**Background**

We build small electric model aircraft and sell spares for them. The elevator needs a micro servo with a horn, fitted at the factory and also sold on its own. The aircraft's receiver board already holds the position controller and a reversible motor supply, so the servo needs no control electronics of its own.

**Goals**

- Stall torque of about 21 mN m at 3.7 V, drawing about 1 W.
- 60° in 0.06 s against a third of that torque.
- Travel of 90° each way from neutral, with mechanical limits that hold at stall.
- Drive a 0.7 mm wire pushrod at 11.4 mm radius: 0.6 N in steady work, 1.8 N at stall.
- Mass of at most 3.5 g with horn, lead and plug.
- 200,000 a year, at a factory cost below 3 US dollars.

**Constraints**

- The servo rests on two ledges, each 3 mm thick, with a 16.3 mm gap between them. It slides in from the side and is held by two 1.7 mm screws, 19.3 mm apart and centred on the gap.
- Below the ledges' top face there is 10.5 mm of depth. A hatch closes 12 mm above that face.
- A neighbouring servo leaves 9.5 mm of width for the body.
- The lead leaves at one end, below the ledges, where the bay is open. It reaches a header 70 mm away.
- That header is a five-way Molex PicoBlade at 1.25 mm pitch. Two ways supply the motor from one lithium cell. Three serve the position signal: 3.3 V, ground and an analogue input.
- The aircraft flies in damp air and may lie in a parked car at 60 °C.

## Design

**What the elevator asks for**

At 11.4 mm radius, 21 mN m gives 21 / 11.4 = 1.84 N on the pushrod. Steady work is a third of that, 7 mN m or 0.61 N. Moving 60° in 0.06 s is 1,000°/s, or 17.5 rad/s, so the horn delivers 0.007 × 17.5 = 0.12 W. The hard part is the room: 16.3 mm between the ledges, 9.5 mm of width and 22.5 mm of total height.

**Four stages folded onto two axles**

A 6 mm coreless motor gives 0.18 mN m at stall and 45,000 rpm without load. I need about 175:1. Three stages would need 5.6:1 each. In the last one, a ten-tooth pinion of module 0.2 would then drive a 56-tooth wheel, 11.2 mm across, which is wider than the whole space. So there are four stages: 11:40, 11:45, 9:33 and 10:32, together 174.5:1.

Laid out in a row, the four stages put the motor 16.4 mm from the output. With the motor at one end and the sensor at the other, the row is 22.5 mm long before any wall, against a gap of 16.3 mm. I fold it instead. The first and third wheels turn about a fixed pin, and the second idles on the sensor's shaft, under the output gear. Stages two to four all have 4.2 mm centres, so two axles serve them. The largest wheel is 6.95 mm across and runs in a room 7.2 mm wide. With 0.6 mm walls the case is 8.4 mm wide.

At 90% a stage, stall torque is 0.18 × 174.5 × 0.9⁴ = 20.6 mN m. Under a third of stall the motor keeps about two thirds of its speed: 30,000 / 174.5 = 172 rpm, or 60° in 0.058 s.

**A motor short enough for the bay**

The motor stands upright beside the sensor, below the gears. A common 6 × 10 mm can would make the servo 22.45 mm high and leave 0.05 mm of the total height. I order a 6 × 8 mm can instead. The servo then takes 9.5 mm below the ledges' top face and 10.95 mm above it. The price is a special motor.

**Teeth that follow the load**

The top gear carries 21 / (3.2 × 0.9) = 7.3 mN m. Its pinion has a pitch radius of 1 mm, so its teeth push with 7.3 N. The motor pinion's teeth push with only 0.18 / 0.825 = 0.22 N. Wheel faces therefore grow along the train: 0.6, 0.6, 1.0 and 2.4 mm. The first two stages have module 0.15, the last two module 0.2 and a 25° pressure angle. The last mesh has the least backlash, 0.02 mm, because it reaches the horn undivided: 0.02 / 3.2 rad is 0.36°.

Cut brass gears would be stronger, but the cost aim rules out cutting five gears per servo. They are moulded. The top and output gears and the motor pinion are acetal, which keeps its strength in damp air. The bottom and centre gears are PA6, which fills their thin hubs. I estimate root stresses at stall of 42 MPa in acetal and 29 MPa in nylon, with the whole load on one tooth tip.

**Bearings in the mouldings**

Ball bearings would add bought parts and press operations, so cost decides for plain bearings moulded into the case. The output gear's 2.96 mm journal runs in a 3.0 mm bore in the cover. Below, the gear sits on the sensor's 0.8 mm shaft, which runs in a tall boss on the deck. That boss keeps the tooth forces off the sensor.

A push on the horn goes through the output gear and the centre gear's hub into the same boss, after 0.06 mm of float. The sensor is bypassed: the hole for its shaft has no floor, and the shaft has 0.15 mm of end play.

The sensor is a 5 kΩ potentiometer with a flat on its shaft. Ribs in the output gear press the shaft onto that flat, so the signal follows the gear without play.

**Stops and horn**

A lug on the output gear meets a stop in the cover at 90° each way. At stall it pushes with 21 / 2.35 = 8.9 N on a face of 0.6 × 0.55 mm, or 27 MPa. The PA6 horn fits a 20-tooth spline, so it can be set in steps of 18°. Its three 0.8 mm holes lie at 11.4, 9.1 and 6.8 mm.

**Three shells and two screws**

Motor and sensor go in from below and the gears from above, so a deck has to be reached from both sides. A two-piece case would hide one side of it. I use three: a middle case with the deck, a gear cover with the mounting ears, and a bottom cap. All are PA6, which fills 0.6 mm walls.

Two 1 mm screws in opposite corners pass through the stack. One taps into the cap, the other into the cover. Both heads are sunk. A spigot with 0.03 mm of play a side places the cover, because the cover carries two bearings.

**Five wires out of the foot**

The ribbon is 3.8 mm wide and leaves through a 4.1 mm notch in the cap. A tongue on the middle case holds it down, and a bead of silicone takes the pull outside. A guard bar stands out 1 mm over the exit. Its top is 3.8 mm below the ears, so it passes under the 3 mm ledges as the servo slides in.

A small FR4 board on the sensor's tags joins the ribbon, the sensor and the motor's own leads. It also carries 100 nF across the motor, since the brushes' noise would otherwise run up the lead to the receiver. This is a chip 0.5 mm high between the motor's two pads, where 1 mm is free under the sensor. The board comes with it soldered on.

**Moulding at 200,000 a year**

This volume pays for moulds for the nine plastic pieces that aren't bought. The shells carry draft, and the cover parts at the underside of its ears. Each compound gear fills through three pin gates sunk in dimples, so the gate stubs stay clear of the part below. Motor, sensor and pin press against ribs that crush, which take up the moulding's scatter. Motor, potentiometer, capacitor, gear pin, screws, plug and contacts are bought.

**Assembly and service**

1. Press the pinion on the motor. Solder board, sensor, ribbon and motor leads outside the case, away from the nylon.
2. Fit motor and sensor from below and close the cap.
3. Stand the case on its cap. Press in the gear pin and stack the bottom, centre, top and output gears, with grease. The cap's ribs back the sensor as the output gear goes on.
4. Fit the cover, drive both screws and lay the silicone.
5. Centre the servo under power, then fit the horn and its screw.

The horn can be changed in the field. With the horn off, two screws free the gear cover, but the silicone bonds the cap to the middle case, so the servo is meant to be replaced whole.

**Check against the brief**

- Stall torque: 20.6 mN m calculated, to be tested, since the gear efficiency is assumed.
- Power: met, 3.7 × 0.28 = 1.04 W.
- Speed: 0.058 s for 60° calculated, to be tested.
- Travel: met, 90° each way between the stops. Whether they hold at stall, at 27 MPa, and under repeated knocks is to be tested.
- Pushrod: the wire fits. The 0.6 N and 1.8 N loads are to be tested; the tooth roots have a margin of only about 1.4 to 1.5 before any notch effect. That effect, fatigue and the 4.2 V of a full cell have to be worked into the sum before release; if the margin goes, the teeth must be made wider or coarser.
- Mass: about 3.1 g calculated, 2.7 g for the pieces and 0.4 g for the wires. That is under 3.5 g; to be weighed.
- Ledges and screws: met in size. The 16 mm body fits the gap, and the 2 mm holes are 19.3 mm apart. That puts each hole 9.65 - 8 = 1.65 mm from the end wall. A usual screw head, about 3 mm across, needs 1.5 mm of this, but the 0.6 mm round at the ear's root would lift it. A flat 3.2 mm across therefore cuts into the round under each head; beside the heads the round stays. The flat is sunk 0.05 mm and leaves 0.65 mm of ear. That weakens the 0.7 mm ears, so their seating and strength are to be tested.
- Height and width: met, with 9.5 mm of the 10.5 mm below, 10.95 mm of the 12 mm above and 8.4 mm of the 9.5 mm across.
- Lead: met, about 80 mm for a header 70 mm away, with the specified plug.
- Damp and 60 °C: to be tested. The motor pinion's grip is the first concern in heat: what creep at 60 °C leaves of it has to be calculated against the motor's 0.18 mN m.
- Volume: moulding suits it. Soldering by hand is the slow step.
- Cost: not costed, so the 3 dollars aren't shown; that takes quotes for the motor, the mouldings and the soldering. Moulded gears, plain bearings and the lack of a controller serve it; the special motor works against it.

Two weak spots stay open. There is no overload clutch, so a hard knock on the horn can strip teeth and leave the elevator loose. I have to ask the buyer which knocks it must survive; if the teeth can't take them, the servo needs a clutch or a horn that gives way. With the motor held and all parts at nominal size, I estimate about 2° of free play at the horn, mostly from running clearances. At the loose limits the output journal has 0.16 mm of clearance instead of 0.04, the other bearings loosen likewise, and the horn's play nears 6°; it is to be measured on the first shots. At the pushrod, 6° is about 1.2 mm. The brief gives no figure for play, so that is a second question for the buyer; if the elevator can't bear it, the limits on journals and bores must be tightened.

design.py (build123d, millimetres) builds the pieces and their assembly, and ends with product, the parts list, where each made piece names the folder of its shop programs. Its other words: bodies: what moves as one, the first standing still; joins: how the copies of a body hold; joints: a tree, each at 0 in the pose drawn; stops: copies that meet at the end of a range; couples: gears, screws, belts and cables; cables: drawn only; order: each copy with the way it comes from, and how far; show: about six seconds of the product at work; part_of: the larger machine; in_place: wound, tied or threaded where it sits; yearly: how many are made in a year; spec: the ratings, loads, sizes and flows of such a product; drives: what moves each axis; tools: tool points with their payload; tolerances: datums, sizes and fits that matter, by piece. Part 1 of 2:

FILE: design.py
"""Five-wire sub-micro servo for a model aircraft: coreless motor, four spur stages, feedback potentiometer."""

from collections import namedtuple
from math import acos, copysign, cos, degrees, radians, sin, tan

from build123d import *


# ---- Case
CASE_MATERIAL = "PA6"  # nylon, which fills walls as thin as these
LENGTH, WIDTH = 16, 8.4
WALL = 0.6
CORNER_R, FOOT_R, EDGE_R, COVER_EDGE_R = 0.6, 0.45, 0.2, 0.15
ROOM_R, ROOT_R = 0.3, 0.15  # corners and floors inside
DRAFT, LEAST_DRAFT, SHUT_OFF_DRAFT = 1, 0.6, 3
JOINT_PLAY, SPIGOT_PLAY = 0.05, 0.03  # a side: round the cap's lips, and round the spigot that places the cover's bearings
LEAD_IN, FLARE = 0.3, 0.2  # length of a lead-in, and how far it widens a small bore a side
Z_CAP, Z_DECK, Z_FLAT, Z_TURRET = 5.7, 9.5, 13.4, 15.8

# ---- Axes along the case
OUTPUT_X = 3.8
# Shift and addenda (pinion, wheel) are in modules, and share the load out to the strength of the two materials; the backlash is in mm
Stage = namedtuple("Stage", "pinion wheel module pressure_angle shift addenda backlash")
FIRST_STAGE = Stage(11, 40, 0.15, 20, 0.35, (0.95, 1), 0.03)
SECOND_STAGE = Stage(11, 45, 0.15, 20, 0.35, (0.95, 1), 0.03)
THIRD_STAGE = Stage(9, 33, 0.2, 25, 0.55, (0.8, 1.2), 0.025)
LAST_STAGE = Stage(10, 32, 0.2, 25, 0.35, (0.9, 1.1), 0.02)  # the closest mesh, since its backlash reaches the horn undivided
PIN_X = OUTPUT_X - LAST_STAGE.module * (LAST_STAGE.pinion + LAST_STAGE.wheel) / 2
MOTOR_X = PIN_X - FIRST_STAGE.module * (FIRST_STAGE.pinion + FIRST_STAGE.wheel) / 2
TRAVEL = 90  # each way from neutral
HORN_ANGLE = 4.5
HORN_SCREW_TURN, CASE_SCREW_TURN = -22, 40

# ---- Gear cover
EAR_SPAN, EAR_SHOULDER, EAR_T, EAR_ROOT_R = 23, 9.7, 0.7, 0.6
EAR_HOLE_D, EAR_HOLE_PITCH = 2, 19.3
EAR_SEAT_D, EAR_SEAT_DEPTH = 3.2, 0.05  # a flat for a screw head 3 mm across, which the round at the ear's root would lift
NOSE_CHAMFER, NOSE_BLEND_R, TURRET_SETBACK = 0.7, 0.6, 0.1
TURRET_R, LOBE_R, LOBE_BLEND_R = 4.3, 2.3, 2
COLLAR_D, Z_COLLAR = 6.3, 16.2
BOSS_D, Z_BOSS = 2.7, 16.5
RECESS_X, RECESS_D, RECESS_DEPTH, PIP_D, PIP_H = -5.2, 2, 0.25, 1, 0.22
TURRET_ROOM_R = 3.55
TOP_SEAT_D, TOP_BORE_D, Z_TOP_SEAT, Z_TOP_BORE = 2.4, 1.4, 15, 16  # the top gear's bearing, under the boss
STOP_ANGLE, Z_STOP = 40, 14.9  # width and underside of each stop
TRACK_PLAY = 0.2  # round the stop lug, in its track under the collar
BRACE_R, BRACE_ANGLES = 2.95, (-65, -25)  # the floor under the screw notch

# ---- Case screws: in opposite corners, each through all three shells; the upper one taps into the cap, the lower one into the cover
SCREW_X, SCREW_Y = 7, 3.2
UPPER_SCREW, LOWER_SCREW = (SCREW_X, -SCREW_Y), (-SCREW_X, SCREW_Y)
CASE_HEAD_D, CASE_HEAD_H = 1.7, 0.55
CASE_SCREW_D, CASE_SCREW_PITCH, UPPER_SCREW_L, LOWER_SCREW_L = 1, 0.25, 15, 11
Z_UPPER_SEAT = 15.2  # a little high, to leave a floor over the output wheel
Z_LOWER_SEAT = 0.6
CLEARANCE_D, PILOT_D, PILOT_SPARE, HEAD_ROOM_R = 1.1, 0.8, 0.6, 0.95
COLUMN_R = {UPPER_SCREW: 0.9, LOWER_SCREW: 1}  # the upper one is slimmer, to clear the centre gear

# ---- Middle case and cap
LEG_X, Z_LEG = 6.9, 2.2
LEG_WALL = 0.75
GUARD_W, GUARD_REACH, GUARD_T, GUARD_R = 7.2, 1, 1, 0.35  # the bar over the cable exit
NOTCH_W, Z_TONGUE = 4, 1.35  # the cable way
LIP_H, LIP_LEG, LIP_T = 0.8, 1.3, 0.65
SPIGOT_H, SPIGOT_END_X, SPIGOT_LEG, WAIST_X, WAIST_L = 0.8, -2.2, 1.2, 1.3, 0.8
WELL_R, PINION_ROOM_R, Z_WELL, THRUST_BOSS_D, PIN_BOSS_D = 3.25, 1.3, 8.85, 1.8, 2.4
MOTOR_SEAT_W, POT_SEAT_W = 1.2, 2.6  # of the pads on the walls that make the two seats
REST_T, REST_PLAY, MOTOR_REST_REACH, POT_REST_REACH = 0.6, 0.1, 1.3, 0.95  # ribs in the cap

# ---- Gears
# The gears that bear most are acetal, which keeps its strength in damp air; the two thin, fast ones are nylon, which fills their walls
ACETAL, NYLON = "acetal (POM)", "PA6"
TIP_CLEARANCE, TOOTH_CHAMFER = 0.2, 0.2  # the first in modules
FAST_WHEEL_T, TOP_WHEEL_T, OUTPUT_WHEEL_T = 0.6, 1, 2.4  # at stall, with all the load on one tooth's tip, acetal roots bear 42 MPa and nylon ones 29
WHEEL_GAP = 0.3  # twice the end play of a stack
GEAR_FLOAT, TOP_FLOAT = 0.03, 0.08  # under each gear, and over each of the two stacks
Z_BOTTOM_GEAR = 9.2
Z_CENTRE_GEAR = Z_BOTTOM_GEAR + FAST_WHEEL_T + WHEEL_GAP
Z_TOP_GEAR = Z_CENTRE_GEAR + FAST_WHEEL_T + WHEEL_GAP
Z_OUTPUT_GEAR = Z_TOP_GEAR + TOP_WHEEL_T + WHEEL_GAP
AXLE_D, GEAR_BORE_D = 0.8, 0.82
Z_PINION, PINION_H, PINION_END_T = 9.05, 1.7, 0.8  # pressed on the smooth shaft up to its closed end
PIN_L, Z_PIN, PIN_SPARE = 6, 7.2, 0.2
Z_TOP_PINION, TOP_JOURNAL_D = 14.85, 1.37
GATES, GATE_R, DIMPLE_D, DIMPLE_DEPTH = 3, 1.8, 1.1, 0.2
D_MOUTH_ANGLE = 25
SHOULDER_D, Z_SHOULDER = 3.8, Z_TURRET - WALL - TOP_FLOAT
JOURNAL_D, OUTPUT_BORE_D, Z_JOURNAL = 2.96, 3, 16.3
LUG_INNER_R, LUG_OUTER_R, LUG_ANGLE, Z_LUG = 2.05, 2.65, 36, 15.45
SPLINE_TEETH, SPLINE_D, SPLINE_ROOT_D = 20, 2.9, 2.55
SPLINE_PUSH = 0.03  # the horn's socket is so much smaller, and goes on by hand without play

# ---- Press fits: each seat places its part, and grips it with ribs that the part crushes
SEAT_PLAY, RIB_CRUSH = 0.01, 0.05  # a side
SEAT_RIB_R, AXLE_RIB_R = 0.4, 0.15
AXLE_RIBS, MOTOR_RIBS, POT_RIBS = (45, 135, 225, 315), (0, 90, 180, 270), (0, 73, 107, 180, 253, 287)  # their angles
PINION_RIBS, PINION_RIB_W, PINION_BORE_D = 6, 0.1, 0.72  # fine ribs, which give before the pinion's thin hub does; the bore is gauged over their crests

# ---- Limits, under and over: no bearing binds within them; core pins and inserts are corrected to size on the first shots
BORE_BAND, OUTPUT_BORE_BAND, JOURNAL_BAND = (-0.01, 0.055), (-0.015, 0.065), (-0.055, 0.015)

# ---- Horn
Z_HORN, HUB_D, HUB_H, HUB_ROOF = 16.4, 5.4, 3.2, 0.7
REACH, ARM_W, ARM_T = 13.1, 3.1, 0.9
LINK_HOLE_D, LINK_HOLES, OUTER_HOLE_R, LINK_HOLE_PITCH = 0.8, 3, 11.4, 2.3  # for the pushrod
HORN_SCREW_D, HORN_SCREW_PITCH, HORN_SCREW_L, HORN_PILOT_D, HORN_CLEARANCE_D = 1.4, 0.45, 3.5, 1.1, 1.5
WASHER_D, WASHER_T, HORN_HEAD_D, HORN_HEAD_H = 4, 0.25, 3, 0.85

# ---- Motor, potentiometer and board
MOTOR_D, MOTOR_L, Z_MOTOR, MOTOR_NOSE_D, MOTOR_NOSE_H = 6, 8, 8.9, 1.8, 0.1
MOTOR_VOLTS, STALL_AMPS = 3.7, 0.28
MOTOR_EDGE_R, MOTOR_RIM, MOTOR_CAP_DEPTH, UNIT_PLAY, TIP_CHAMFER = 0.3, 0.4, 0.2, 0.02, 0.15
OUTLET_ANGLE, LOOP_Y = 45, 3.1  # where the motor's leads leave its brush cap, and where their slack lies
POT_D, POT_H, Z_POT, POT_KEY_W, POT_KEY_H = 6.2, 2.3, 8, 0.7, 0.4
POT_FLAT, POT_END_PLAY, Z_POT_SHAFT = 0.2, 0.15, 15.4  # the flat enters the output gear before that gear's teeth meet their pinion
TAG_X, TAG_PITCH, TAG_D, TAG_HOLE_D, TAG_PROUD = 5.7, 1.4, 0.5, 0.7, 0.4
BOARD_X0, BOARD_X1, BOARD_W, BOARD_T, BOARD_R, Z_BOARD = 0.1, 6.8, 4.9, 0.8, 0.5, 3.9
LEAD_PAD_X, LEAD_PAD_STAGGER, MOTOR_PAD_X, MOTOR_PAD_Y, WIRE_HOLE_D = 3.9, 1.2, 1.2, 1.52, 0.45
CAPACITOR_W, CAPACITOR_L, CAPACITOR_H = 0.5, 1, 0.5  # on the board, between the motor's pads

# ---- Lead and plug; the plug mates with a five-way Molex PicoBlade header, 1.25 mm pitch
WIRE_D, RIBBON_PITCH, MOTOR_WIRE_D = 0.75, 0.76, 0.45
WIRE_COLOURS = ["black", "#d8281e", "white", "#e6b422", "#5a2e24"]
WAYS, PLUG_PITCH = len(WIRE_COLOURS), 1.25
PLUG_L, PLUG_W, PLUG_T, PLUG_R, FLANGE_W, FLANGE_L, FLANGE_T = 3.95, 6.8, 3.2, 0.5, 8, 0.6, 2.2
CAVITY_W, CAVITY_H, PLUG_NOSE, HEADER_PIN = 0.95, 2.2, 0.4, 0.45
WINDOW_X, WINDOW_SHOULDER, LANCE_SLIT, LANCE_TIP, LANCE_SHOULDER, LANCE_ROOT = 0.5, 1.2, 0.15, 1.2, 1.7, 3.1
CONTACT_T, CONTACT_BOX, CONTACT_L = 0.12, 1.2, 3.3
PLUG_AT, PLUG_HEADING, PLUG_TILT = (-16.5, -48.45), 23, 14
LEAD_ROUTE = [  # middle of the ribbon: x, y, z, its bank, and how far the wires have fanned out
    (10.4, -0.6, 0.9, 8, 1), (14.1, -1.5, 1, 22, 1), (16.9, -1.9, 1.4, 33, 1), (19.5, -2.5, 1.8, 51, 1),
    (22.1, -4.5, 2, 76, 1), (24.1, -8.1, 2.1, 102, 1), (25.1, -13, 2.1, 119, 1), (24.7, -18, 2.1, 124, 1),
    (23.4, -22.3, 2.1, 114, 1), (21.9, -26.4, 2.1, 101, 1), (19.3, -30.1, 2, 88, 1), (15.6, -33.7, 1.9, 72, 1),
    (9.2, -38.2, 1.8, 55, 1), (2.4, -40.9, 1.8, 40, 1), (-4.4, -43.4, 1.9, 28, 1.05), (-9.5, -45.1, 2.1, 20, 1.15)]
BEAD_ROWS = [  # across the end wall: y, reach, height
    (-3.9, 0.3, 1.2), (-3.3, 0.8, 1.7), (-2.5, 1.8, 2), (-1, 2, 2.1), (1, 2.1, 2), (2.4, 1.8, 1.8), (3.3, 1.3, 1.6), (4, 0.5, 1.2)]

ROOM_L, ROOM_W = LENGTH - 2 * WALL, WIDTH - 2 * WALL
Z_RIBBON = (WALL + Z_TONGUE) / 2
TOP_GEAR_BORE_L = Z_PIN + PIN_L + PIN_SPARE - Z_TOP_GEAR
Z_HORN_PILOT = Z_HORN + HUB_H - HORN_SCREW_L - PILOT_SPARE
UP = (Align.CENTER, Align.CENTER, Align.MIN)
DOWN = (Align.CENTER, Align.CENTER, Align.MAX)
FROM_LEFT = (Align.MIN, Align.CENTER)
FROM_CORNER = (Align.MIN, Align.MIN)
ABOVE, BELOW = (0, 0, 1), (0, 0, -1)


def level(z):
    return Plane.XY.offset(z)


def polar(r, angle):
    return r * cos(radians(angle)), r * sin(radians(angle))


def lean(height, draft=DRAFT):
    return height * tan(radians(draft))


def row(count, pitch):
    return [(k - (count - 1) / 2) * pitch for k in range(count)]


def rim(part, z, radius):
    """The round edges of that radius at that height."""
    return [e for e in part.edges().filter_by(GeomType.CIRCLE) if abs(e.arc_center.Z - z) < 1e-3 and abs(e.radius - radius) < 0.02]


def lead_in(radius):
    """The mouth of a small bore, which opens downward."""
    with BuildPart() as mouth:
        Cone(radius + FLARE, radius, LEAD_IN, align=UP)
    return mouth.part


def tooth_circles(stage, pinion):
    """Radii of the pitch, tip and root circles. Pinions are shifted out and wheels in."""
    teeth, shift = (stage.pinion, stage.shift) if pinion else (stage.wheel, -stage.shift)
    addendum, mates_addendum = stage.addenda if pinion else reversed(stage.addenda)
    return [stage.module * (teeth / 2 + rise) for rise in (0, shift + addendum, shift - mates_addendum - TIP_CLEARANCE)]


def gear_outline(stage, z, pinion):
    """Involute teeth with round roots, the first on +X."""
    teeth, shift = (stage.pinion, stage.shift) if pinion else (stage.wheel, -stage.shift)
    module, alpha = stage.module, radians(stage.pressure_angle)
    pitch_r, tip_r, root_r = tooth_circles(stage, pinion)
    base_r = pitch_r * cos(alpha)
    start_r = max(base_r, root_r + TIP_CLEARANCE * module)
    foot_r = root_r + TIP_CLEARANCE * module if pinion else start_r
    half_at_pitch = 90 / teeth + degrees((2 * shift * tan(alpha) - stage.backlash / module / 2) / teeth)

    def half(r):
        pressure = acos(min(base_r / r, 1))
        return half_at_pitch + degrees(tan(alpha) - alpha - tan(pressure) + pressure)

    radii = [start_r, (start_r + tip_r) / 2, tip_r]
    with BuildSketch(level(z)) as outline:
        with BuildLine():
            for k in range(teeth):
                middle, step = k * 360 / teeth, 360 / teeth
                for side in (-1, 1):
                    ThreePointArc(*(polar(r, middle + side * half(r)) for r in radii))
                    if start_r > foot_r:
                        Line(polar(foot_r, middle + side * half(start_r)), polar(start_r, middle + side * half(start_r)))
                Line(polar(tip_r, middle - half(tip_r)), polar(tip_r, middle + half(tip_r)))
                ThreePointArc(polar(foot_r, middle + half(start_r)), polar(root_r, middle + step / 2), polar(foot_r, middle + step - half(start_r)))
        make_face()
    return outline.sketch


def pinion_teeth(stage, z_bottom, z_top):
    """A pinion whose teeth are chamfered at the top, where its wheel is put on."""
    tip_r = tooth_circles(stage, pinion=True)[1]
    with BuildPart() as teeth:
        extrude(gear_outline(stage, z_bottom, pinion=True), amount=z_top - z_bottom)
        with BuildSketch(Plane.XZ):
            Polygon((tip_r - TOOTH_CHAMFER, z_top), (tip_r + TOOTH_CHAMFER, z_top - 2 * TOOTH_CHAMFER), (tip_r + TOOTH_CHAMFER, z_top), align=None)
        revolve(axis=Axis.Z, mode=Mode.SUBTRACT)
    return teeth.part


def serration(z, teeth, tip_d, root_d):
    """Straight teeth, for the horn's spline."""
    corners = [(root_d, -0.38), (tip_d, -0.12), (tip_d, 0.12), (root_d, 0.38)]
    with BuildSketch(level(z)) as outline:
        Polygon(*[polar(d / 2, (k + part) * 360 / teeth) for k in range(teeth) for d, part in corners], align=None)
    return outline.sketch


def ribbed_seat(x, z, d, rib_r, angles):
    """A seat for a round part of that diameter; the ribs take up the moulding's scatter and the nylon's swelling."""
    with BuildSketch(Plane(origin=(x, 0, z))) as seat:
        Circle(d / 2 + SEAT_PLAY)
        with Locations(*[polar(d / 2 - RIB_CRUSH + rib_r, angle) for angle in angles]):
            Circle(rib_r, mode=Mode.SUBTRACT)
    return seat.sketch


def sector(z, inner_r, outer_r, start, end, x=0):
    """A piece of a ring about the upright axis at x."""
    angles = (start, (start + end) / 2, end)
    with BuildSketch(Plane(origin=(x, 0, z))) as outline:
        with BuildLine():
            for r in (inner_r, outer_r):
                ThreePointArc(*(polar(r, a) for a in angles))
            for a in (start, end):
                Line(polar(inner_r, a), polar(outer_r, a))
        make_face()
    return outline.sketch


def corner_patch(z, at, radius):
    """A round about a case screw that runs out square into its corner."""
    reach = 3 * radius
    with BuildSketch(level(z)) as patch:
        with Locations(tuple(v + copysign(reach / 2 - radius, v) for v in at)):
            RectangleRounded(reach, reach, radius)
    return patch.sketch


def leg_zone(z_bottom, play=0):
    """The end of the cap that the middle case's leg takes, and the cable notch below it."""
    with BuildPart() as zone:
        with BuildSketch(Plane(origin=(LEG_X - play, 0, Z_CAP))):
            Rectangle(WIDTH / 2, 1.5 * WIDTH, align=FROM_LEFT)
        extrude(amount=Z_LEG - Z_CAP, taper=SHUT_OFF_DRAFT)
        with BuildSketch(Plane(origin=(ROOM_L / 2 - ROOM_R, 0, Z_LEG))):
            Rectangle(WIDTH / 4, NOTCH_W + 2 * (lean(Z_LEG - WALL, SHUT_OFF_DRAFT) + play), align=FROM_LEFT)
        extrude(amount=z_bottom - Z_LEG, taper=SHUT_OFF_DRAFT)
    return zone.part


def lower_skin():
    """The outside below the cap's seam, shared by cap and leg."""
    with BuildPart() as skin:
        with BuildSketch(level(Z_CAP)):
            RectangleRounded(LENGTH, WIDTH, CORNER_R)
        extrude(amount=-Z_CAP, taper=DRAFT)
        fillet(skin.edges().group_by(Axis.Z)[0], FOOT_R)
    return skin.part


def room_outline(z, screws):
    """The inside of the case's walls, with a column at each screw."""
    with BuildSketch(level(z)) as outline:
        Rectangle(ROOM_L, ROOM_W)
        for at in screws:
            add(corner_patch(0, at, COLUMN_R[at]), mode=Mode.SUBTRACT)
        fillet([v for v in outline.vertices() if abs(v.X) > ROOM_L / 2 - 1e-3 or abs(v.Y) > ROOM_W / 2 - 1e-3], ROOM_R)
    return outline.sketch


def gear_room():
    """The hollow of the cover."""
    z_roof = Z_FLAT - WALL
    with BuildPart() as room:
        extrude(room_outline(Z_DECK, (UPPER_SCREW, LOWER_SCREW)), amount=z_roof - Z_DECK, taper=LEAST_DRAFT)
        fillet(room.edges().group_by(Axis.Z)[-1], ROOT_R)
        split(bisect_by=Plane(origin=(-ROOM_L / 2, 0, z_roof - NOSE_CHAMFER / 2), z_dir=(1, 0, -1)))
    return room.part


def turret_room():
    """Round the output gear and the top gear's pinion."""
    with BuildPart() as room:
        with BuildSketch(Plane(origin=(OUTPUT_X, 0, Z_FLAT - WALL - ROOM_R))) as plan:
            Circle(TURRET_ROOM_R)
            Rectangle(TURRET_ROOM_R, TURRET_ROOM_R, align=FROM_CORNER)
            fillet(plan.vertices().sort_by(Axis((0, 0, 0), (1, 1, 0)))[-1], CORNER_R)
            SlotCenterPoint(((PIN_X - OUTPUT_X) / 2, 0), (0, 0), 2 * (LOBE_R - WALL))
        extrude(amount=Z_TURRET - Z_FLAT + ROOM_R, taper=LEAST_DRAFT)
        fillet(room.edges().group_by(Axis.Z)[-1], ROOT_R)
    return room.part


def cap_room():
    """The hollow of the cap."""
    with BuildPart() as room:
        extrude(room_outline(Z_CAP, (LOWER_SCREW,)), amount=WALL - Z_CAP, taper=LEAST_DRAFT)
        fillet(room.edges().group_by(Axis.Z)[0], ROOT_R)
    return room.part


def make_gear_cover():
    z_ear, z_nose, z_roof, z_turret_roof = Z_DECK + EAR_T, Z_FLAT - NOSE_CHAMFER, Z_FLAT - WALL, Z_TURRET - WALL
    end = LENGTH / 2
    with BuildPart() as cover:
        # Plan with both ears
        with BuildSketch(level(Z_DECK)):
            with BuildLine():
                for side in (1, -1):
                    x, y = side * EAR_SHOULDER, side * WIDTH / 2
                    ThreePointArc((x, -y), (side * EAR_SPAN / 2, 0), (x, y))
                    Line((x, y), (-x, y))
            make_face()
        extrude(amount=Z_TURRET - Z_DECK, taper=DRAFT)
        # Side view: ears, chamfered nose, and the turret's end wall set back
        with BuildSketch(Plane.XZ) as side_view:
            nose_x, tail_x = lean(z_nose - z_ear) - end, end - lean(Z_FLAT - z_ear)
            Polygon((-EAR_SPAN, Z_DECK), (EAR_SPAN, Z_DECK), (EAR_SPAN, z_ear), (end, z_ear), (tail_x, Z_FLAT), (tail_x - TURRET_SETBACK, Z_TURRET),
                    (nose_x + Z_TURRET - z_nose, Z_TURRET), (nose_x, z_nose), (-end, z_ear), (-EAR_SPAN, z_ear), align=None)
            fillet([v for v in side_view.vertices() if abs(v.Y - z_nose) < 1e-3], NOSE_BLEND_R)
            fillet([v for v in side_view.vertices() if abs(abs(v.X) - end) < 1e-3], EAR_ROOT_R)
        extrude(amount=WIDTH, both=True, mode=Mode.INTERSECT)
        # The flat over the motor leaves the turret and its lobe standing
        with BuildSketch(level(Z_TURRET)) as flat:
            with Locations((-LENGTH, 0)):
                Rectangle(LENGTH + OUTPUT_X, 2 * WIDTH, align=FROM_LEFT)
            with Locations((OUTPUT_X, 0)):
                Circle(TURRET_R, mode=Mode.SUBTRACT)
            with Locations((PIN_X, 0)):
                Circle(LOBE_R, mode=Mode.SUBTRACT)
            fillet([v for v in flat.vertices() if PIN_X < v.X < OUTPUT_X - 1], LOBE_BLEND_R)
        extrude(amount=Z_FLAT - Z_TURRET, taper=DRAFT, mode=Mode.SUBTRACT)
        upper = cover.edges().filter_by_position(Axis.Z, z_ear - 1e-3, Z_BOSS)
        fillet([e for e in upper if abs(e.center().Y) > WIDTH / 2 - EDGE_R or abs(e.center().X) > EAR_SHOULDER or e.center().Z > Z_TURRET - 1e-3], COVER_EDGE_R)
        # Collar, boss, recess, screw notch and ear holes
        with Locations((OUTPUT_X, 0, Z_TURRET)):
            Cylinder(COLLAR_D / 2, Z_COLLAR - Z_TURRET, align=UP)
        fillet(rim(cover, Z_COLLAR, COLLAR_D / 2), EDGE_R)
        with BuildSketch(Plane(origin=(PIN_X, 0, Z_TURRET))):
            Circle(BOSS_D / 2)
        extrude(amount=Z_BOSS - Z_TURRET, taper=DRAFT)
        fillet(cover.edges().group_by(Axis.Z)[-1], EDGE_R)
        with Locations((RECESS_X, 0, Z_FLAT)):
            Cone(RECESS_D / 2 - RECESS_DEPTH / 2, RECESS_D / 2, RECESS_DEPTH, align=DOWN, mode=Mode.SUBTRACT)
        with BuildSketch(Plane(origin=(RECESS_X, 0, Z_FLAT - RECESS_DEPTH), x_dir=(1, 0, 0), z_dir=(0, -1, 0))):
            with BuildLine():
                TangentArc((0, PIP_H), (PIP_D / 2, 0), tangent=(1, 0))
                Polyline((PIP_D / 2, 0), (0, 0), (0, PIP_H))
            make_face()
        revolve(axis=Axis((RECESS_X, 0, 0), ABOVE))
        extrude(corner_patch(Z_UPPER_SEAT, UPPER_SCREW, HEAD_ROOM_R), amount=1, taper=-DRAFT, mode=Mode.SUBTRACT)
        with Locations((-EAR_HOLE_PITCH / 2, 0, Z_DECK), (EAR_HOLE_PITCH / 2, 0, Z_DECK)):
            Cylinder(EAR_HOLE_D / 2, EAR_T, align=UP, mode=Mode.SUBTRACT)
        with Locations(*[(x, 0, z_ear - EAR_SEAT_DEPTH) for x in row(2, EAR_HOLE_PITCH)]):
            Cylinder(EAR_SEAT_D / 2, EAR_ROOT_R, align=UP, mode=Mode.SUBTRACT)
        # Hollow, with the floors under recess and screw notch, the two stops, the lug's track and the bearings of top gear and output
        add([gear_room(), turret_room()], mode=Mode.SUBTRACT)
        with Locations((RECESS_X, 0, z_roof)):
            Cone(RECESS_D / 2, RECESS_D / 2 + RECESS_DEPTH, RECESS_DEPTH, align=DOWN)
        sweep = TRAVEL + LUG_ANGLE / 2
        stops = [(LUG_INNER_R, start, start + STOP_ANGLE) for start in (sweep, -sweep - STOP_ANGLE)]
        for inner_r, *angles in [(BRACE_R, *BRACE_ANGLES), *stops]:
            extrude(sector(Z_STOP, inner_r, TURRET_ROOM_R, *angles, OUTPUT_X), amount=z_turret_roof - Z_STOP, dir=ABOVE)
        track = sector(z_turret_roof, LUG_INNER_R - TRACK_PLAY, LUG_OUTER_R + TRACK_PLAY, -sweep, sweep, OUTPUT_X)
        extrude(track, amount=Z_LUG + TRACK_PLAY - z_turret_roof, dir=ABOVE, mode=Mode.SUBTRACT)
        with Locations((PIN_X, 0, Z_TOP_SEAT)):
            Cylinder(TOP_SEAT_D / 2, z_turret_roof - Z_TOP_SEAT, align=UP)
            Cylinder(TOP_BORE_D / 2, Z_TOP_BORE - Z_TOP_SEAT, align=UP, mode=Mode.SUBTRACT)
            add(lead_in(TOP_BORE_D / 2), mode=Mode.SUBTRACT)
        with Locations((OUTPUT_X, 0, z_turret_roof)):
            Cylinder(OUTPUT_BORE_D / 2, Z_COLLAR - z_turret_roof, align=UP, mode=Mode.SUBTRACT)
            add(lead_in(OUTPUT_BORE_D / 2), mode=Mode.SUBTRACT)
        with Locations((*UPPER_SCREW, Z_DECK)):
            Cylinder(CLEARANCE_D / 2, Z_UPPER_SEAT - Z_DECK, align=UP, mode=Mode.SUBTRACT)
        with Locations((*LOWER_SCREW, Z_DECK)):
            Cylinder(PILOT_D / 2, Z_LOWER_SEAT + LOWER_SCREW_L + PILOT_SPARE - Z_DECK, align=UP, mode=Mode.SUBTRACT)
            add(lead_in(PILOT_D / 2), mode=Mode.SUBTRACT)
    return cover.part


def free_corners():
    """The two corners of the room that have no screw."""
    return [(side * ROOM_L / 2, side * ROOM_W / 2) for side in (-1, 1)]


def spigot_outline(z):
    """A wall round the motor end, a block on each side between the wheels, and one in the free corner at the cable end."""
    with BuildSketch(level(z)) as outline:
        with Locations((SPIGOT_END_X, 0)):
            Rectangle(LENGTH, WIDTH, align=(Align.MAX, Align.CENTER))
        with Locations((WAIST_X, 0)):
            Rectangle(WAIST_L, WIDTH)
        RectangleRounded(ROOM_L - 2 * WALL, ROOM_W - 2 * WALL, ROOM_R, mode=Mode.SUBTRACT)
        add(corner_patch(0, LOWER_SCREW, COLUMN_R[LOWER_SCREW] + ROOM_R / 2), mode=Mode.SUBTRACT)
        with Locations(free_corners()[1]):
            Rectangle(2 * SPIGOT_LEG, 2 * SPIGOT_LEG)
        with Locations((OUTPUT_X, 0)):
            Circle(tooth_circles(SECOND_STAGE, pinion=False)[1] + WHEEL_GAP / 2, mode=Mode.SUBTRACT)
    return outline.sketch


def spigot():
    """It places the cover."""
    with BuildPart() as wall:
        with BuildSketch(level(Z_DECK)):
            RectangleRounded(ROOM_L - 2 * SPIGOT_PLAY, ROOM_W - 2 * SPIGOT_PLAY, ROOM_R + EDGE_R)
        extrude(amount=SPIGOT_H, taper=LEAST_DRAFT)
        chamfer(wall.edges().group_by(Axis.Z)[-1], LEAD_IN)
        extrude(spigot_outline(Z_DECK), amount=SPIGOT_H, mode=Mode.INTERSECT)
    return wall.part


def lip_outline(z):
    """An angle in each free corner."""
    with BuildSketch(level(z)) as angles:
        with Locations(*free_corners()):
            Rectangle(2 * LIP_LEG, 2 * LIP_LEG)
        RectangleRounded(ROOM_L - 2 * LIP_T, ROOM_W - 2 * LIP_T, EDGE_R, mode=Mode.SUBTRACT)
    return angles.sketch


def lips():
    """They place the cap."""
    with BuildPart() as lip:
        with BuildSketch(level(Z_CAP)):
            RectangleRounded(ROOM_L - 2 * JOINT_PLAY, ROOM_W - 2 * JOINT_PLAY, ROOM_R + EDGE_R)
        extrude(amount=-LIP_H, taper=LEAST_DRAFT)
        chamfer(lip.edges().group_by(Axis.Z)[0], LEAD_IN)
        extrude(lip_outline(Z_CAP), amount=-LIP_H, mode=Mode.INTERSECT)
    return lip.part


def seat_room():
    """The hollow under the deck, which leaves the roots of the lips, the pin's boss and the pads of both seats standing."""
    with BuildPart() as room:
        with BuildSketch(level(Z_CAP)):
            add(room_outline(0, (UPPER_SCREW, LOWER_SCREW)))
            add(lip_outline(0), mode=Mode.SUBTRACT)
            with Locations((PIN_X, 0)):
                Circle(PIN_BOSS_D / 2, mode=Mode.SUBTRACT)
            for x, width in ((MOTOR_X, MOTOR_SEAT_W), (OUTPUT_X, POT_SEAT_W)):
                with Locations((x, -ROOM_W / 2), (x, ROOM_W / 2)):
                    Rectangle(width, 3 * WALL, mode=Mode.SUBTRACT)
            with GridLocations(ROOM_L, 0, 2, 1):
                Rectangle(3 * WALL, MOTOR_SEAT_W, mode=Mode.SUBTRACT)
        extrude(amount=Z_MOTOR - Z_CAP, taper=LEAST_DRAFT)
        # The deck steps down under the gears' well
        with Locations((MOTOR_X - MOTOR_SEAT_W / 2, 0, Z_POT)):
            Box(LENGTH, WIDTH, Z_DECK - Z_POT, align=(Align.MIN, Align.CENTER, Align.MIN), mode=Mode.SUBTRACT)
    return room.part


def make_middle_case():
    with BuildPart() as case:
        # The leg at the cable end; its tongue holds the ribbon down
        add(lower_skin())
        add(leg_zone(Z_TONGUE), mode=Mode.INTERSECT)
        with BuildSketch():
            leg_wall = LEG_WALL - lean(Z_CAP, LEAST_DRAFT)
            RectangleRounded(LENGTH - 2 * leg_wall, WIDTH - 2 * leg_wall, EDGE_R)
        extrude(amount=Z_CAP, taper=LEAST_DRAFT, mode=Mode.SUBTRACT)
        with BuildSketch(level(Z_CAP)):
            RectangleRounded(LENGTH, WIDTH, CORNER_R)
        extrude(amount=Z_DECK - Z_CAP, taper=LEAST_DRAFT)
        with BuildSketch(Plane(origin=(ROOM_L / 2, 0, Z_CAP))):
            RectangleRounded(WALL + GUARD_REACH, GUARD_W, GUARD_R, align=FROM_LEFT)
        extrude(amount=-GUARD_T, taper=DRAFT)
        add(seat_room(), mode=Mode.SUBTRACT)
        add([spigot(), lips()])
        # Well for the gears, with a thrust boss under each stack; a push on the horn goes through the centre gear's hub into the taller one
        with BuildSketch(level(Z_WELL)):
            add(room_outline(0, (UPPER_SCREW,)))
            add(spigot_outline(0), mode=Mode.SUBTRACT)
            with Locations((SPIGOT_END_X, 0)):
                Rectangle(LENGTH, WIDTH, align=FROM_LEFT, mode=Mode.INTERSECT)
            with Locations((PIN_X, 0)):
                Circle(WELL_R)
            with Locations((MOTOR_X, 0)):
                Circle(PINION_ROOM_R)
        extrude(amount=Z_DECK + SPIGOT_H - Z_WELL, mode=Mode.SUBTRACT)
        for x, z_gear in ((PIN_X, Z_BOTTOM_GEAR), (OUTPUT_X, Z_CENTRE_GEAR)):
            with Locations((x, 0, Z_WELL)):
                Cylinder(THRUST_BOSS_D / 2, z_gear - GEAR_FLOAT - Z_WELL, align=UP)
        fillet(rim(case, Z_WELL, THRUST_BOSS_D / 2), ROOT_R)
        # The pin's hole, and the bearing that keeps the tooth forces off the sensor
        extrude(ribbed_seat(PIN_X, Z_PIN, AXLE_D, AXLE_RIB_R, AXLE_RIBS), amount=PIN_L, mode=Mode.SUBTRACT)
        with Locations((PIN_X, 0, Z_BOTTOM_GEAR - GEAR_FLOAT)):
            Cone(AXLE_D / 2 - 2 * RIB_CRUSH, AXLE_D / 2 + FLARE, LEAD_IN, align=DOWN, mode=Mode.SUBTRACT)
        with Locations((OUTPUT_X, 0, Z_POT)):
            Cylinder(GEAR_BORE_D / 2, Z_CENTRE_GEAR - Z_POT, align=UP, mode=Mode.SUBTRACT)
            add(lead_in(GEAR_BORE_D / 2), mode=Mode.SUBTRACT)
        # Seats of motor and potentiometer
        for x, d, top, ribs in ((MOTOR_X, MOTOR_D, Z_MOTOR, MOTOR_RIBS), (OUTPUT_X, POT_D, Z_POT, POT_RIBS)):
            extrude(ribbed_seat(x, Z_CAP, d, SEAT_RIB_R, ribs), amount=top - Z_CAP, mode=Mode.SUBTRACT)
            with Locations((x, 0, Z_CAP)):
                Cone(d / 2 + FLARE / 2, d / 2 - 2 * RIB_CRUSH, 2 * LEAD_IN, align=UP, mode=Mode.SUBTRACT)
        with BuildSketch(Plane(origin=(OUTPUT_X, 0, Z_CAP))):
            Rectangle(POT_KEY_W + 2 * JOINT_PLAY, POT_D / 2 + POT_KEY_H + JOINT_PLAY, align=(Align.CENTER, Align.MIN))
        extrude(amount=Z_POT - Z_CAP, mode=Mode.SUBTRACT)
        # Both screws pass right through
        with Locations(UPPER_SCREW, LOWER_SCREW):
            Cylinder(CLEARANCE_D / 2, Z_DECK, align=UP, mode=Mode.SUBTRACT)
    return case.part


def make_bottom_cap():
    z_motor_rest = Z_MOTOR - MOTOR_L - REST_PLAY
    with BuildPart() as cap:
        add(lower_skin())
        add([cap_room(), leg_zone(WALL, JOINT_PLAY)], mode=Mode.SUBTRACT)
        # Ribs that keep motor and potentiometer up in their seats
        for x, top, reach in ((MOTOR_X, z_motor_rest, MOTOR_REST_REACH), (OUTPUT_X, Z_POT - POT_H - REST_PLAY, POT_REST_REACH)):
            with BuildSketch(Plane(origin=(x, 0, WALL))):
                with GridLocations(0, ROOM_W + ROOT_R - reach, 1, 2):
                    Rectangle(REST_T, reach + ROOT_R)
            extrude(amount=top - WALL, taper=LEAST_DRAFT)
        # Floor over the lower screw's head, and under the leg's foot the boss that the upper screw taps into
        for at, radius, top in ((LOWER_SCREW, HEAD_ROOM_R + WALL, Z_LOWER_SEAT + WALL), (UPPER_SCREW, COLUMN_R[LOWER_SCREW], Z_LEG)):
            with BuildSketch(level(WALL)):
                add(corner_patch(0, at, radius))
                Rectangle(ROOM_L, ROOM_W, mode=Mode.INTERSECT)
            extrude(amount=top - WALL)
        with Locations((MOTOR_X, 0, z_motor_rest)):
            Cylinder(MOTOR_D / 2 + REST_PLAY, WALL, align=UP, mode=Mode.SUBTRACT)
        extrude(corner_patch(Z_LOWER_SEAT, LOWER_SCREW, HEAD_ROOM_R), amount=-Z_LOWER_SEAT, taper=-DRAFT, mode=Mode.SUBTRACT)
        with Locations(LOWER_SCREW, (*UPPER_SCREW, Z_LEG)):
            Cylinder(CLEARANCE_D / 2, Z_CAP, align=UP, mode=Mode.SUBTRACT)
        with Locations((*UPPER_SCREW, Z_LEG)):
            Cylinder(PILOT_D / 2, Z_LEG, align=DOWN, mode=Mode.SUBTRACT)
            Cone(PILOT_D / 2, CLEARANCE_D / 2, CASE_SCREW_PITCH, align=DOWN, mode=Mode.SUBTRACT)
    return cap.part


def make_motor_pinion():
    with BuildPart() as pinion:
        add(pinion_teeth(FIRST_STAGE, 0, PINION_H))
        with BuildSketch():
            Circle(AXLE_D / 2 + SEAT_PLAY)
            with PolarLocations(0, PINION_RIBS):
                Rectangle(AXLE_D, PINION_RIB_W, align=FROM_LEFT, mode=Mode.SUBTRACT)
            Circle(PINION_BORE_D / 2)
        extrude(amount=PINION_H - PINION_END_T, mode=Mode.SUBTRACT)
        Cone(AXLE_D / 2 + FLARE / 2, AXLE_D / 2 - 2 * RIB_CRUSH, LEAD_IN, align=UP, mode=Mode.SUBTRACT)
    return pinion.part


def gate_dimples():
    """Under a wheel, so that the stubs of its gates stay clear of the wheel below."""
    with BuildPart() as dimples:
        with PolarLocations(GATE_R, GATES):
            Cone(DIMPLE_D / 2, DIMPLE_D / 2 - DIMPLE_DEPTH, DIMPLE_DEPTH, align=UP)
    return dimples.part


def compound_gear(driven_in, drives_in, wheel_t, height, bore_depth):
    """A wheel with the next stage's pinion on top, free on its axle."""
    with BuildPart() as gear:
        extrude(gear_outline(driven_in, 0, pinion=False), amount=wheel_t)
        add(pinion_teeth(drives_in, wheel_t, height))
        Cylinder(GEAR_BORE_D / 2, bore_depth, align=UP, mode=Mode.SUBTRACT)
        add([lead_in(GEAR_BORE_D / 2), gate_dimples()], mode=Mode.SUBTRACT)
    return gear.part


def make_bottom_gear():
    height = Z_TOP_GEAR - GEAR_FLOAT - Z_BOTTOM_GEAR
    return compound_gear(FIRST_STAGE, SECOND_STAGE, FAST_WHEEL_T, height, height)


def make_centre_gear():
    height = Z_OUTPUT_GEAR - GEAR_FLOAT - Z_CENTRE_GEAR
    return compound_gear(SECOND_STAGE, THIRD_STAGE, FAST_WHEEL_T, height, height)


def make_top_gear():
    """It runs on the pin below, and above on a journal of its own, so that the upper half of its pinion is solid."""
    with BuildPart() as gear:
        add(compound_gear(THIRD_STAGE, LAST_STAGE, TOP_WHEEL_T, Z_TOP_PINION - Z_TOP_GEAR, TOP_GEAR_BORE_L))
        with Locations((0, 0, Z_TOP_PINION - Z_TOP_GEAR)):
            Cylinder(TOP_JOURNAL_D / 2, Z_TOP_BORE - TOP_FLOAT - Z_TOP_PINION, align=UP)
        chamfer(gear.edges().group_by(Axis.Z)[-1], TIP_CHAMFER)
    return gear.part


def make_output_gear():
    shoulder, journal, top, pilot = (z - Z_OUTPUT_GEAR for z in (Z_SHOULDER, Z_JOURNAL, Z_HORN + HUB_H - HUB_ROOF, Z_HORN_PILOT))
    with BuildPart() as gear:
        extrude(gear_outline(LAST_STAGE, 0, pinion=False), amount=OUTPUT_WHEEL_T)
        Cylinder(SHOULDER_D / 2, shoulder, align=UP)
        Cylinder(JOURNAL_D / 2, journal, align=UP)
        fillet(rim(gear, OUTPUT_WHEEL_T, SHOULDER_D / 2) + rim(gear, shoulder, JOURNAL_D / 2), ROOT_R)
        extrude(serration(journal, SPLINE_TEETH, SPLINE_D, SPLINE_ROOT_D), amount=top - journal)
        add(gate_dimples(), mode=Mode.SUBTRACT)
        # Lead-in for cover and horn
        with BuildSketch(Plane.XZ):
            Polygon((SPLINE_D / 2 - LEAD_IN, top), (SPLINE_D / 2 + LEAD_IN, top - 2 * LEAD_IN), (SPLINE_D / 2 + LEAD_IN, top), align=None)
        revolve(axis=Axis.Z, mode=Mode.SUBTRACT)
        # Stop lug: its foot is tied to the shoulder, and its tip runs in the cover's track
        for inner_r, z_top in ((SHOULDER_D / 2 - ROOT_R, Z_SHOULDER), (LUG_INNER_R, Z_LUG)):
            extrude(sector(OUTPUT_WHEEL_T, inner_r, LUG_OUTER_R, -LUG_ANGLE / 2, LUG_ANGLE / 2), amount=z_top - Z_OUTPUT_GEAR - OUTPUT_WHEEL_T, dir=ABOVE)
        # D-hole: its mouth turns the sensor shaft's flat into place, its ribs press the shaft on the flat, and it has no floor to bear on the shaft's end
        with BuildSketch():
            add(ribbed_seat(0, 0, AXLE_D, AXLE_RIB_R, AXLE_RIBS))
            with Locations((AXLE_D / 2 - POT_FLAT, 0)):
                Rectangle(AXLE_D, AXLE_D, align=FROM_LEFT, mode=Mode.SUBTRACT)
        extrude(amount=pilot, mode=Mode.SUBTRACT)
        with BuildSketch():
            Circle(AXLE_D / 2 + FLARE)
            with Locations((AXLE_D / 2 + FLARE - POT_FLAT, 0)):
                Rectangle(AXLE_D, 2 * AXLE_D, align=FROM_LEFT, mode=Mode.SUBTRACT)
        extrude(amount=2 * LEAD_IN, taper=D_MOUTH_ANGLE, mode=Mode.SUBTRACT)
        # The horn screw's pilot
        with Locations((0, 0, top)):
            Cylinder(HORN_PILOT_D / 2, top - pilot, align=DOWN, mode=Mode.SUBTRACT)
            Cone(HORN_PILOT_D / 2, HORN_CLEARANCE_D / 2, LEAD_IN, align=DOWN, mode=Mode.SUBTRACT)
    return gear.part


def make_horn():
    with BuildPart() as horn:
        with BuildSketch(level(HUB_H - ARM_T)) as plan:
            Circle(HUB_D / 2)
            SlotCenterPoint(((REACH - ARM_W / 2) / 2, 0), (0, 0), ARM_W)
            fillet([v for v in plan.vertices() if 1 < v.X < HUB_D / 2], WALL)
        extrude(amount=ARM_T, taper=DRAFT)
        fillet(horn.edges().group_by(Axis.Z)[-1], EDGE_R)
        with BuildSketch(level(HUB_H - ARM_T)):
            Circle(HUB_D / 2)
        extrude(amount=ARM_T - HUB_H, taper=DRAFT)
        fillet(horn.edges().group_by(Axis.Z)[0], EDGE_R)
        # Splined socket
        extrude(serration(0, SPLINE_TEETH, SPLINE_D - SPLINE_PUSH, SPLINE_ROOT_D - SPLINE_PUSH), amount=HUB_H - HUB_ROOF, mode=Mode.SUBTRACT)
        Cone(SPLINE_D / 2 + JOINT_PLAY, SPLINE_ROOT_D / 2 - JOINT_PLAY, LEAD_IN, align=UP, mode=Mode.SUBTRACT)
        Cylinder(HORN_CLEARANCE_D / 2, HUB_H, align=UP, mode=Mode.SUBTRACT)
        # Holes for the pushrod
        with Locations(*[(OUTER_HOLE_R - k * LINK_HOLE_PITCH, 0) for k in range(LINK_HOLES)]):
            Cylinder(LINK_HOLE_D / 2, HUB_H, align=UP, mode=Mode.SUBTRACT)
    return horn.part


def lead_pads():
    """In two staggered rows, each over its wire of the ribbon."""
    return [(LEAD_PAD_X - way % 2 * LEAD_PAD_STAGGER, y) for way, y in enumerate(row(WAYS, RIBBON_PITCH))]


def motor_pads():
    return [(MOTOR_PAD_X, y) for y in row(2, 2 * MOTOR_PAD_Y)]


def tag_pads():
    return [(TAG_X, y) for y in row(3, TAG_PITCH)]


def make_solder_board():
    with BuildPart() as board:
        with BuildSketch():
            with Locations((BOARD_X0, 0)):
                RectangleRounded(BOARD_X1 - BOARD_X0, BOARD_W, BOARD_R, align=FROM_LEFT)
            with Locations(*lead_pads(), *motor_pads()):
                Circle(WIRE_HOLE_D / 2, mode=Mode.SUBTRACT)
            with Locations(*tag_pads()):
                Circle(TAG_HOLE_D / 2, mode=Mode.SUBTRACT)
        extrude(amount=BOARD_T)
    return board.part


def make_motor_capacitor():
    with BuildPart() as chip:
        Box(CAPACITOR_W, CAPACITOR_L, CAPACITOR_H, align=UP)
    return chip.part


def make_motor_can():
    with BuildPart() as can:
        Cylinder(MOTOR_D / 2, MOTOR_L, align=DOWN)
        fillet(can.edges().group_by(Axis.Z)[-1], MOTOR_EDGE_R)
        Cylinder(MOTOR_NOSE_D / 2, MOTOR_NOSE_H, align=UP)
        with Locations((0, 0, -MOTOR_L)):
            Cylinder(MOTOR_D / 2 - MOTOR_RIM, MOTOR_CAP_DEPTH, align=UP, mode=Mode.SUBTRACT)  # the brush cap lies inside the rolled rim
        with Locations((0, 0, -MOTOR_L)):
            with PolarLocations(MOTOR_D / 2, 2, -OUTLET_ANGLE, 4 * OUTLET_ANGLE):  # an outlet for each lead
                Box(3 * MOTOR_RIM, 2 * MOTOR_WIRE_D, MOTOR_WIRE_D + 2 * JOINT_PLAY, align=UP, mode=Mode.SUBTRACT)
        with Locations((0, 0, MOTOR_NOSE_H)):
            Cylinder(AXLE_D / 2 + UNIT_PLAY, MOTOR_L - WALL, align=DOWN, mode=Mode.SUBTRACT)
    return can.part


def make_motor_shaft():
    with BuildPart() as shaft:
        with Locations((0, 0, Z_PINION + PINION_H - PINION_END_T - Z_MOTOR)):
            Cylinder(AXLE_D / 2, MOTOR_L, align=DOWN)
        chamfer(shaft.edges().group_by(Axis.Z)[-1], TIP_CHAMFER)
    return shaft.part


def make_potentiometer_body():
    with BuildPart() as body:
        Cylinder(POT_D / 2, POT_H, align=DOWN)
        chamfer(body.edges().group_by(Axis.Z)[-1], LEAD_IN)
        Box(POT_KEY_W, POT_D / 2 + POT_KEY_H, POT_H, align=(Align.CENTER, Align.MIN, Align.MAX))
        with Locations(*[(x - OUTPUT_X, y, -POT_H) for x, y in tag_pads()]):
            Cylinder(TAG_D / 2, Z_POT - POT_H - Z_BOARD + TAG_PROUD, align=DOWN)
            Cylinder(TAG_D, Z_POT - POT_H - Z_BOARD - BOARD_T, align=DOWN)  # shoulders for the board
        chamfer(body.edges().group_by(Axis.Z)[0], TIP_CHAMFER)
        Cylinder(AXLE_D / 2 + UNIT_PLAY, POT_H - WALL, align=DOWN, mode=Mode.SUBTRACT)
    return body.part


def make_potentiometer_shaft():
    foot = WALL - POT_H + POT_END_PLAY
    with BuildPart() as shaft:
        with Locations((0, 0, foot)):
            Cylinder(AXLE_D / 2, Z_POT_SHAFT - Z_POT - foot, align=UP)
        with Locations((AXLE_D / 2 - POT_FLAT, 0, Z_OUTPUT_GEAR - Z_POT)):
            Box(AXLE_D, AXLE_D, Z_POT_SHAFT - Z_OUTPUT_GEAR, align=(Align.MIN, Align.CENTER, Align.MIN), mode=Mode.SUBTRACT)
        chamfer(shaft.edges().group_by(Axis.Z)[-1], TIP_CHAMFER)
    return shaft.part


def make_gear_pin():
    with BuildPart() as pin:
        Cylinder(AXLE_D / 2, PIN_L, align=UP)
        chamfer(pin.edges().filter_by(GeomType.CIRCLE), AXLE_D / 10)
    return pin.part

def tapping_screw(d, length, head_d, head_h, washer=None):
    """A pan head screw for plastics with a cross recess; its origin lies under the head."""
    with BuildPart() as screw:
        Cylinder(head_d / 2, head_h, align=UP)
        fillet(screw.edges().group_by(Axis.Z)[-1], 0.45 * head_h)
        if washer:
            Cylinder(washer[0] / 2, washer[1], align=UP)
            fillet(rim(screw, washer[1], washer[0] / 2), washer[1] / 2)
        Cylinder(d / 2, length, align=DOWN)
        chamfer(screw.edges().group_by(Axis.Z)[0], d / 5)
        wing, slot, depth = 0.35 * head_d, 0.15 * head_d, head_h + 0.2 * d
        for plane in (Plane.XZ, Plane.YZ):
            with BuildSketch(plane):
                Polygon((-wing, head_h), (-d / 5, head_h - depth), (d / 5, head_h - depth), (wing, head_h), align=None)
            extrude(amount=slot / 2, both=True, mode=Mode.SUBTRACT)
    return screw.part


def make_horn_screw():
    return tapping_screw(HORN_SCREW_D, HORN_SCREW_L, HORN_HEAD_D, HORN_HEAD_H, (WASHER_D, WASHER_T))


def make_upper_case_screw():
    return tapping_screw(CASE_SCREW_D, UPPER_SCREW_L, CASE_HEAD_D, CASE_HEAD_H)


def make_lower_case_screw():
    return tapping_screw(CASE_SCREW_D, LOWER_SCREW_L, CASE_HEAD_D, CASE_HEAD_H)


def make_plug_housing():
    """The mating face lies at x = 0, and the wires leave toward +X."""
    ways, along = row(WAYS, PLUG_PITCH), (Align.MIN, Align.CENTER, Align.CENTER)
    with BuildPart() as plug:
        with BuildSketch(Plane.YZ):
            RectangleRounded(PLUG_W, PLUG_T, PLUG_R)
        extrude(amount=PLUG_L)
        fillet(plug.faces().sort_by(Axis.X)[0].edges(), ROOM_R)
        with BuildSketch(Plane.YZ.offset(PLUG_L - FLANGE_L)):
            with Locations((0, (PLUG_T - FLANGE_T) / 2)):
                RectangleRounded(FLANGE_W, FLANGE_T, ROOM_R)
        extrude(amount=FLANGE_L)
        with Locations(*[(PLUG_NOSE, y) for y in ways]):
            Box(PLUG_L, CAVITY_W, CAVITY_H, align=along, mode=Mode.SUBTRACT)
        with Locations(*[(0, y) for y in ways]):
            Box(PLUG_NOSE, HEADER_PIN, 2 * HEADER_PIN, align=along, mode=Mode.SUBTRACT)
        # A pointed lance over each contact
        with BuildSketch(level(CAVITY_H / 2)):
            with Locations(*[(0, y) for y in ways]):
                outer, inner = CAVITY_W / 2, CAVITY_W / 2 - LANCE_SLIT
                half = [(WINDOW_X, -LANCE_SLIT), (WINDOW_SHOULDER, -outer), (LANCE_ROOT, -outer), (LANCE_ROOT, -inner), (LANCE_SHOULDER, -inner)]
                Polygon(*half, (LANCE_TIP, 0), *[(x, -y) for x, y in reversed(half)], align=None)
        extrude(amount=PLUG_T, mode=Mode.SUBTRACT)
    return plug.part


def make_crimp_contact():
    with BuildPart() as contact:
        with BuildSketch(Plane.YZ):
            Rectangle(CAVITY_W, CAVITY_H)
            Rectangle(CAVITY_W - 2 * CONTACT_T, CAVITY_H - 2 * CONTACT_T, mode=Mode.SUBTRACT)
        extrude(amount=CONTACT_BOX)
        with BuildSketch(Plane.YZ.offset(CONTACT_BOX - CONTACT_T)):  # the barrel, crimped on the wire
            Circle(CAVITY_W / 2 - 0.01)
            Circle(WIRE_D / 2, mode=Mode.SUBTRACT)
        extrude(amount=CONTACT_L - CONTACT_BOX)
    return contact.part


def make_strain_relief():
    """A bead of silicone adhesive along the foot of the end wall, round the ribbon."""
    root = LENGTH / 2 - WALL / 2
    with BuildPart() as bead:
        for y, reach, height in BEAD_ROWS:
            with BuildSketch(Plane.XZ.offset(-y)):
                with BuildLine():
                    tip = LENGTH / 2 + reach
                    swell = Spline((root, height), (LENGTH / 2 + 0.6 * reach, 0.85 * height), (tip, 0.42 * height), (LENGTH / 2 + 0.7 * reach, 0.05), tangents=((1, 0), (-1, -0.3)))
                    Polyline(swell @ 1, (root, 0.05), swell @ 0)
                make_face()
        loft()
        add(lower_skin(), mode=Mode.SUBTRACT)
        with BuildSketch(Plane.YZ.offset(root)):
            with Locations((0, Z_RIBBON)):
                SlotOverall(NOTCH_W, Z_TONGUE - WALL)
        extrude(amount=WIDTH, dir=Vector(LEAD_ROUTE[0][:3]) - Vector(root, 0, Z_RIBBON), mode=Mode.SUBTRACT)
    return bead.part


def meshed(wheel_angle, stage, bearing):
    """The angle at which a pinion that lies in that direction from its wheel has a gap at the wheel's tooth."""
    return (bearing + 180 + (180 - stage.wheel * (wheel_angle - bearing)) / stage.pinion) % 360


TOP_GEAR_ANGLE = meshed(HORN_ANGLE, LAST_STAGE, 180)
CENTRE_GEAR_ANGLE = meshed(TOP_GEAR_ANGLE, THIRD_STAGE, 0)
BOTTOM_GEAR_ANGLE = meshed(CENTRE_GEAR_ANGLE, SECOND_STAGE, 180)
PINION_ANGLE = meshed(BOTTOM_GEAR_ANGLE, FIRST_STAGE, 180)
PLUG_Z = (PLUG_W / 2 - PLUG_R) * sin(radians(PLUG_TILT)) + (PLUG_T / 2 - PLUG_R) * cos(radians(PLUG_TILT)) + PLUG_R
PLUG_PLACE = Location((*PLUG_AT, PLUG_Z), PLUG_HEADING) * Rotation(PLUG_TILT, 0, 0)


def lead_wire(way):
    """From its pad under the board, along the cap's floor, out of the notch and along the ribbon to its contact."""
    (pad_x, across), bend = lead_pads()[way], 3.2 * WIRE_D
    path = [((pad_x, across, Z_BOARD), BELOW), ((pad_x, across, Z_RIBBON + bend), BELOW),
            ((pad_x + bend, across, Z_RIBBON), (1, 0, 0)), ((LENGTH / 2, across, Z_RIBBON), (1, 0, 0))]
    middles = [Vector(LENGTH / 2, 0, Z_RIBBON), *(Vector(station[:3]) for station in LEAD_ROUTE), (PLUG_PLACE * Pos(PLUG_L, 0)).position]
    points = []
    for before, middle, after, station in zip(middles, middles[1:], middles[2:], LEAD_ROUTE):
        heading = (after - before).normalized()
        left = Vector(0, 0, 1).cross(heading).normalized()
        points.append(middle + (left * cos(radians(station[3])) - heading.cross(left) * sin(radians(station[3]))) * across * station[4])
    mouth, barrel = ((PLUG_PLACE * Pos(x, -row(WAYS, PLUG_PITCH)[way])).position for x in (PLUG_L, PLUG_NOSE + CONTACT_BOX))
    chain = [Vector(path[-1][0]), *points, mouth]
    path += [(p, (p - a).normalized() + (b - p).normalized()) for a, p, b in zip(chain, chain[1:], chain[2:])]
    path += [(mouth, barrel - mouth), (barrel, barrel - mouth)]
    return {"d": WIRE_D, "finish": f"{WIRE_COLOURS[way]} plastic", "through": [["case", list(p), list(Vector(d).normalized())] for p, d in path]}


def motor_wire(pole):
    """The motor's own lead: from its outlet, through a loop of slack beside the board, up to its pad."""
    (pad_x, pad_y), side = motor_pads()[pole], 2 * pole - 1
    bend, z, quarters = 3.1 * MOTOR_WIRE_D, WALL + MOTOR_WIRE_D / 2 + JOINT_PLAY, 5
    x, y = polar(MOTOR_D / 2 - 1.5 * MOTOR_RIM, side * OUTLET_ANGLE)
    path = [((MOTOR_X + x, y, Z_MOTOR - MOTOR_L + MOTOR_WIRE_D / 2 + JOINT_PLAY), (x, y, 0))]
    creep = (pad_y - side * LOOP_Y) / quarters
    for k in range(quarters + 1):
        dx, dz = polar(bend, 90 * (k - 1))
        path.append(((pad_x - bend + dx, side * LOOP_Y + k * creep, z + bend + dz), (-dz, creep / radians(90) * (0 < k < quarters), dx)))
    path.append(((pad_x, pad_y, Z_BOARD), ABOVE))
    return {"d": MOTOR_WIRE_D, "finish": f"{WIRE_COLOURS[pole]} plastic", "through": [["case", list(p), list(Vector(d).normalized())] for p, d in path]}


if __name__ == "__main__":
    contact = make_crimp_contact()
    assembly = Compound(children=[
        Location((0, 0, 0)) * make_middle_case(),  # Middle case-1
        Location((0, 0, 0)) * make_gear_cover(),  # Gear cover-1
        Location((0, 0, 0)) * make_bottom_cap(),  # Bottom cap-1
        Location((MOTOR_X, 0, Z_MOTOR)) * make_motor_can(),  # Motor can-1
        Location((MOTOR_X, 0, Z_MOTOR)) * make_motor_shaft(),  # Motor shaft-1
        Location((MOTOR_X, 0, Z_PINION), PINION_ANGLE) * make_motor_pinion(),  # Motor pinion-1
        Location((OUTPUT_X, 0, Z_POT)) * make_potentiometer_body(),  # Potentiometer body-1
        Location((OUTPUT_X, 0, Z_POT), HORN_ANGLE) * make_potentiometer_shaft(),  # Potentiometer shaft-1
        Location((0, 0, Z_BOARD)) * make_solder_board(),  # Solder board-1
        Location((MOTOR_PAD_X, 0, Z_BOARD + BOARD_T)) * make_motor_capacitor(),  # Motor capacitor-1
        Location((PIN_X, 0, Z_PIN)) * make_gear_pin(),  # Gear pin-1
        Location((PIN_X, 0, Z_BOTTOM_GEAR), BOTTOM_GEAR_ANGLE) * make_bottom_gear(),  # Bottom gear-1
        Location((OUTPUT_X, 0, Z_CENTRE_GEAR), CENTRE_GEAR_ANGLE) * make_centre_gear(),  # Centre gear-1
        Location((PIN_X, 0, Z_TOP_GEAR), TOP_GEAR_ANGLE) * make_top_gear(),  # Top gear-1
        Location((OUTPUT_X, 0, Z_OUTPUT_GEAR), HORN_ANGLE) * make_output_gear(),  # Output gear-1
        Location((OUTPUT_X, 0, Z_HORN), HORN_ANGLE) * make_horn(),  # Horn-1
        Location((OUTPUT_X, 0, Z_HORN + HUB_H), HORN_SCREW_TURN) * make_horn_screw(),  # Horn screw-1
        Location((*UPPER_SCREW, Z_UPPER_SEAT), CASE_SCREW_TURN) * make_upper_case_screw(),  # Upper case screw-1
        Location((*LOWER_SCREW, Z_LOWER_SEAT), (180, 0, 0)) * make_lower_case_screw(),  # Lower case screw-1
        Location((0, 0, 0)) * make_strain_relief(),  # Strain relief-1
        PLUG_PLACE * make_plug_housing(),  # Plug housing-1
        *[PLUG_PLACE * Pos(PLUG_NOSE, y) * contact for y in row(WAYS, PLUG_PITCH)],  # Crimp contact
    ])


def tapping_thread(d, pitch, length):
    return [{"male": True, "d": d, "pitch": -pitch, "from": [0, 0, 0], "to": [0, 0, -length]}]


def limits(band, x, z):
    return {"at": [x, 0, round(z, 2)], "size": list(band)}


def upright(name, on, x, z):
    return {"name": name, "type": "hinge", "on": on, "moves": name, "at": [x, 0, z], "axis": [0, 0, 1]}


TOP_TURNS = -LAST_STAGE.wheel / LAST_STAGE.pinion  # for one turn of the output
CENTRE_TURNS = -TOP_TURNS * THIRD_STAGE.wheel / THIRD_STAGE.pinion
BOTTOM_TURNS = -CENTRE_TURNS * SECOND_STAGE.wheel / SECOND_STAGE.pinion
MOTOR_TURNS = -BOTTOM_TURNS * FIRST_STAGE.wheel / FIRST_STAGE.pinion
STALL_TORQUE = 0.021  # N m: 0.18 mN m at the motor, 175:1, 90% efficiency a stage
PUSHROD_AT = [OUTPUT_X + polar(OUTER_HOLE_R, HORN_ANGLE)[0], polar(OUTER_HOLE_R, HORN_ANGLE)[1], Z_HORN + HUB_H - ARM_T / 2]
# The stock 6 x 10 motor is too long to stand under the gears, so this is a short version, made to order
MOTOR = f"coreless motor 6 x 8 with black and red leads, shaft 0.8, {MOTOR_VOLTS} V, 45000 rpm, 0.18 mN m and {STALL_AMPS} A at stall"
POTENTIOMETER = "servo potentiometer 6 mm, 5k linear, D shaft 0.8"
PLUG = "PicoBlade plug, 5 ways at 1.25 mm, housing 51021-0500 with crimp contacts 50058 for 28 to 32 AWG, 1 A"
CONTACTS = [f"Crimp contact-{k + 1}" for k in range(WAYS)]
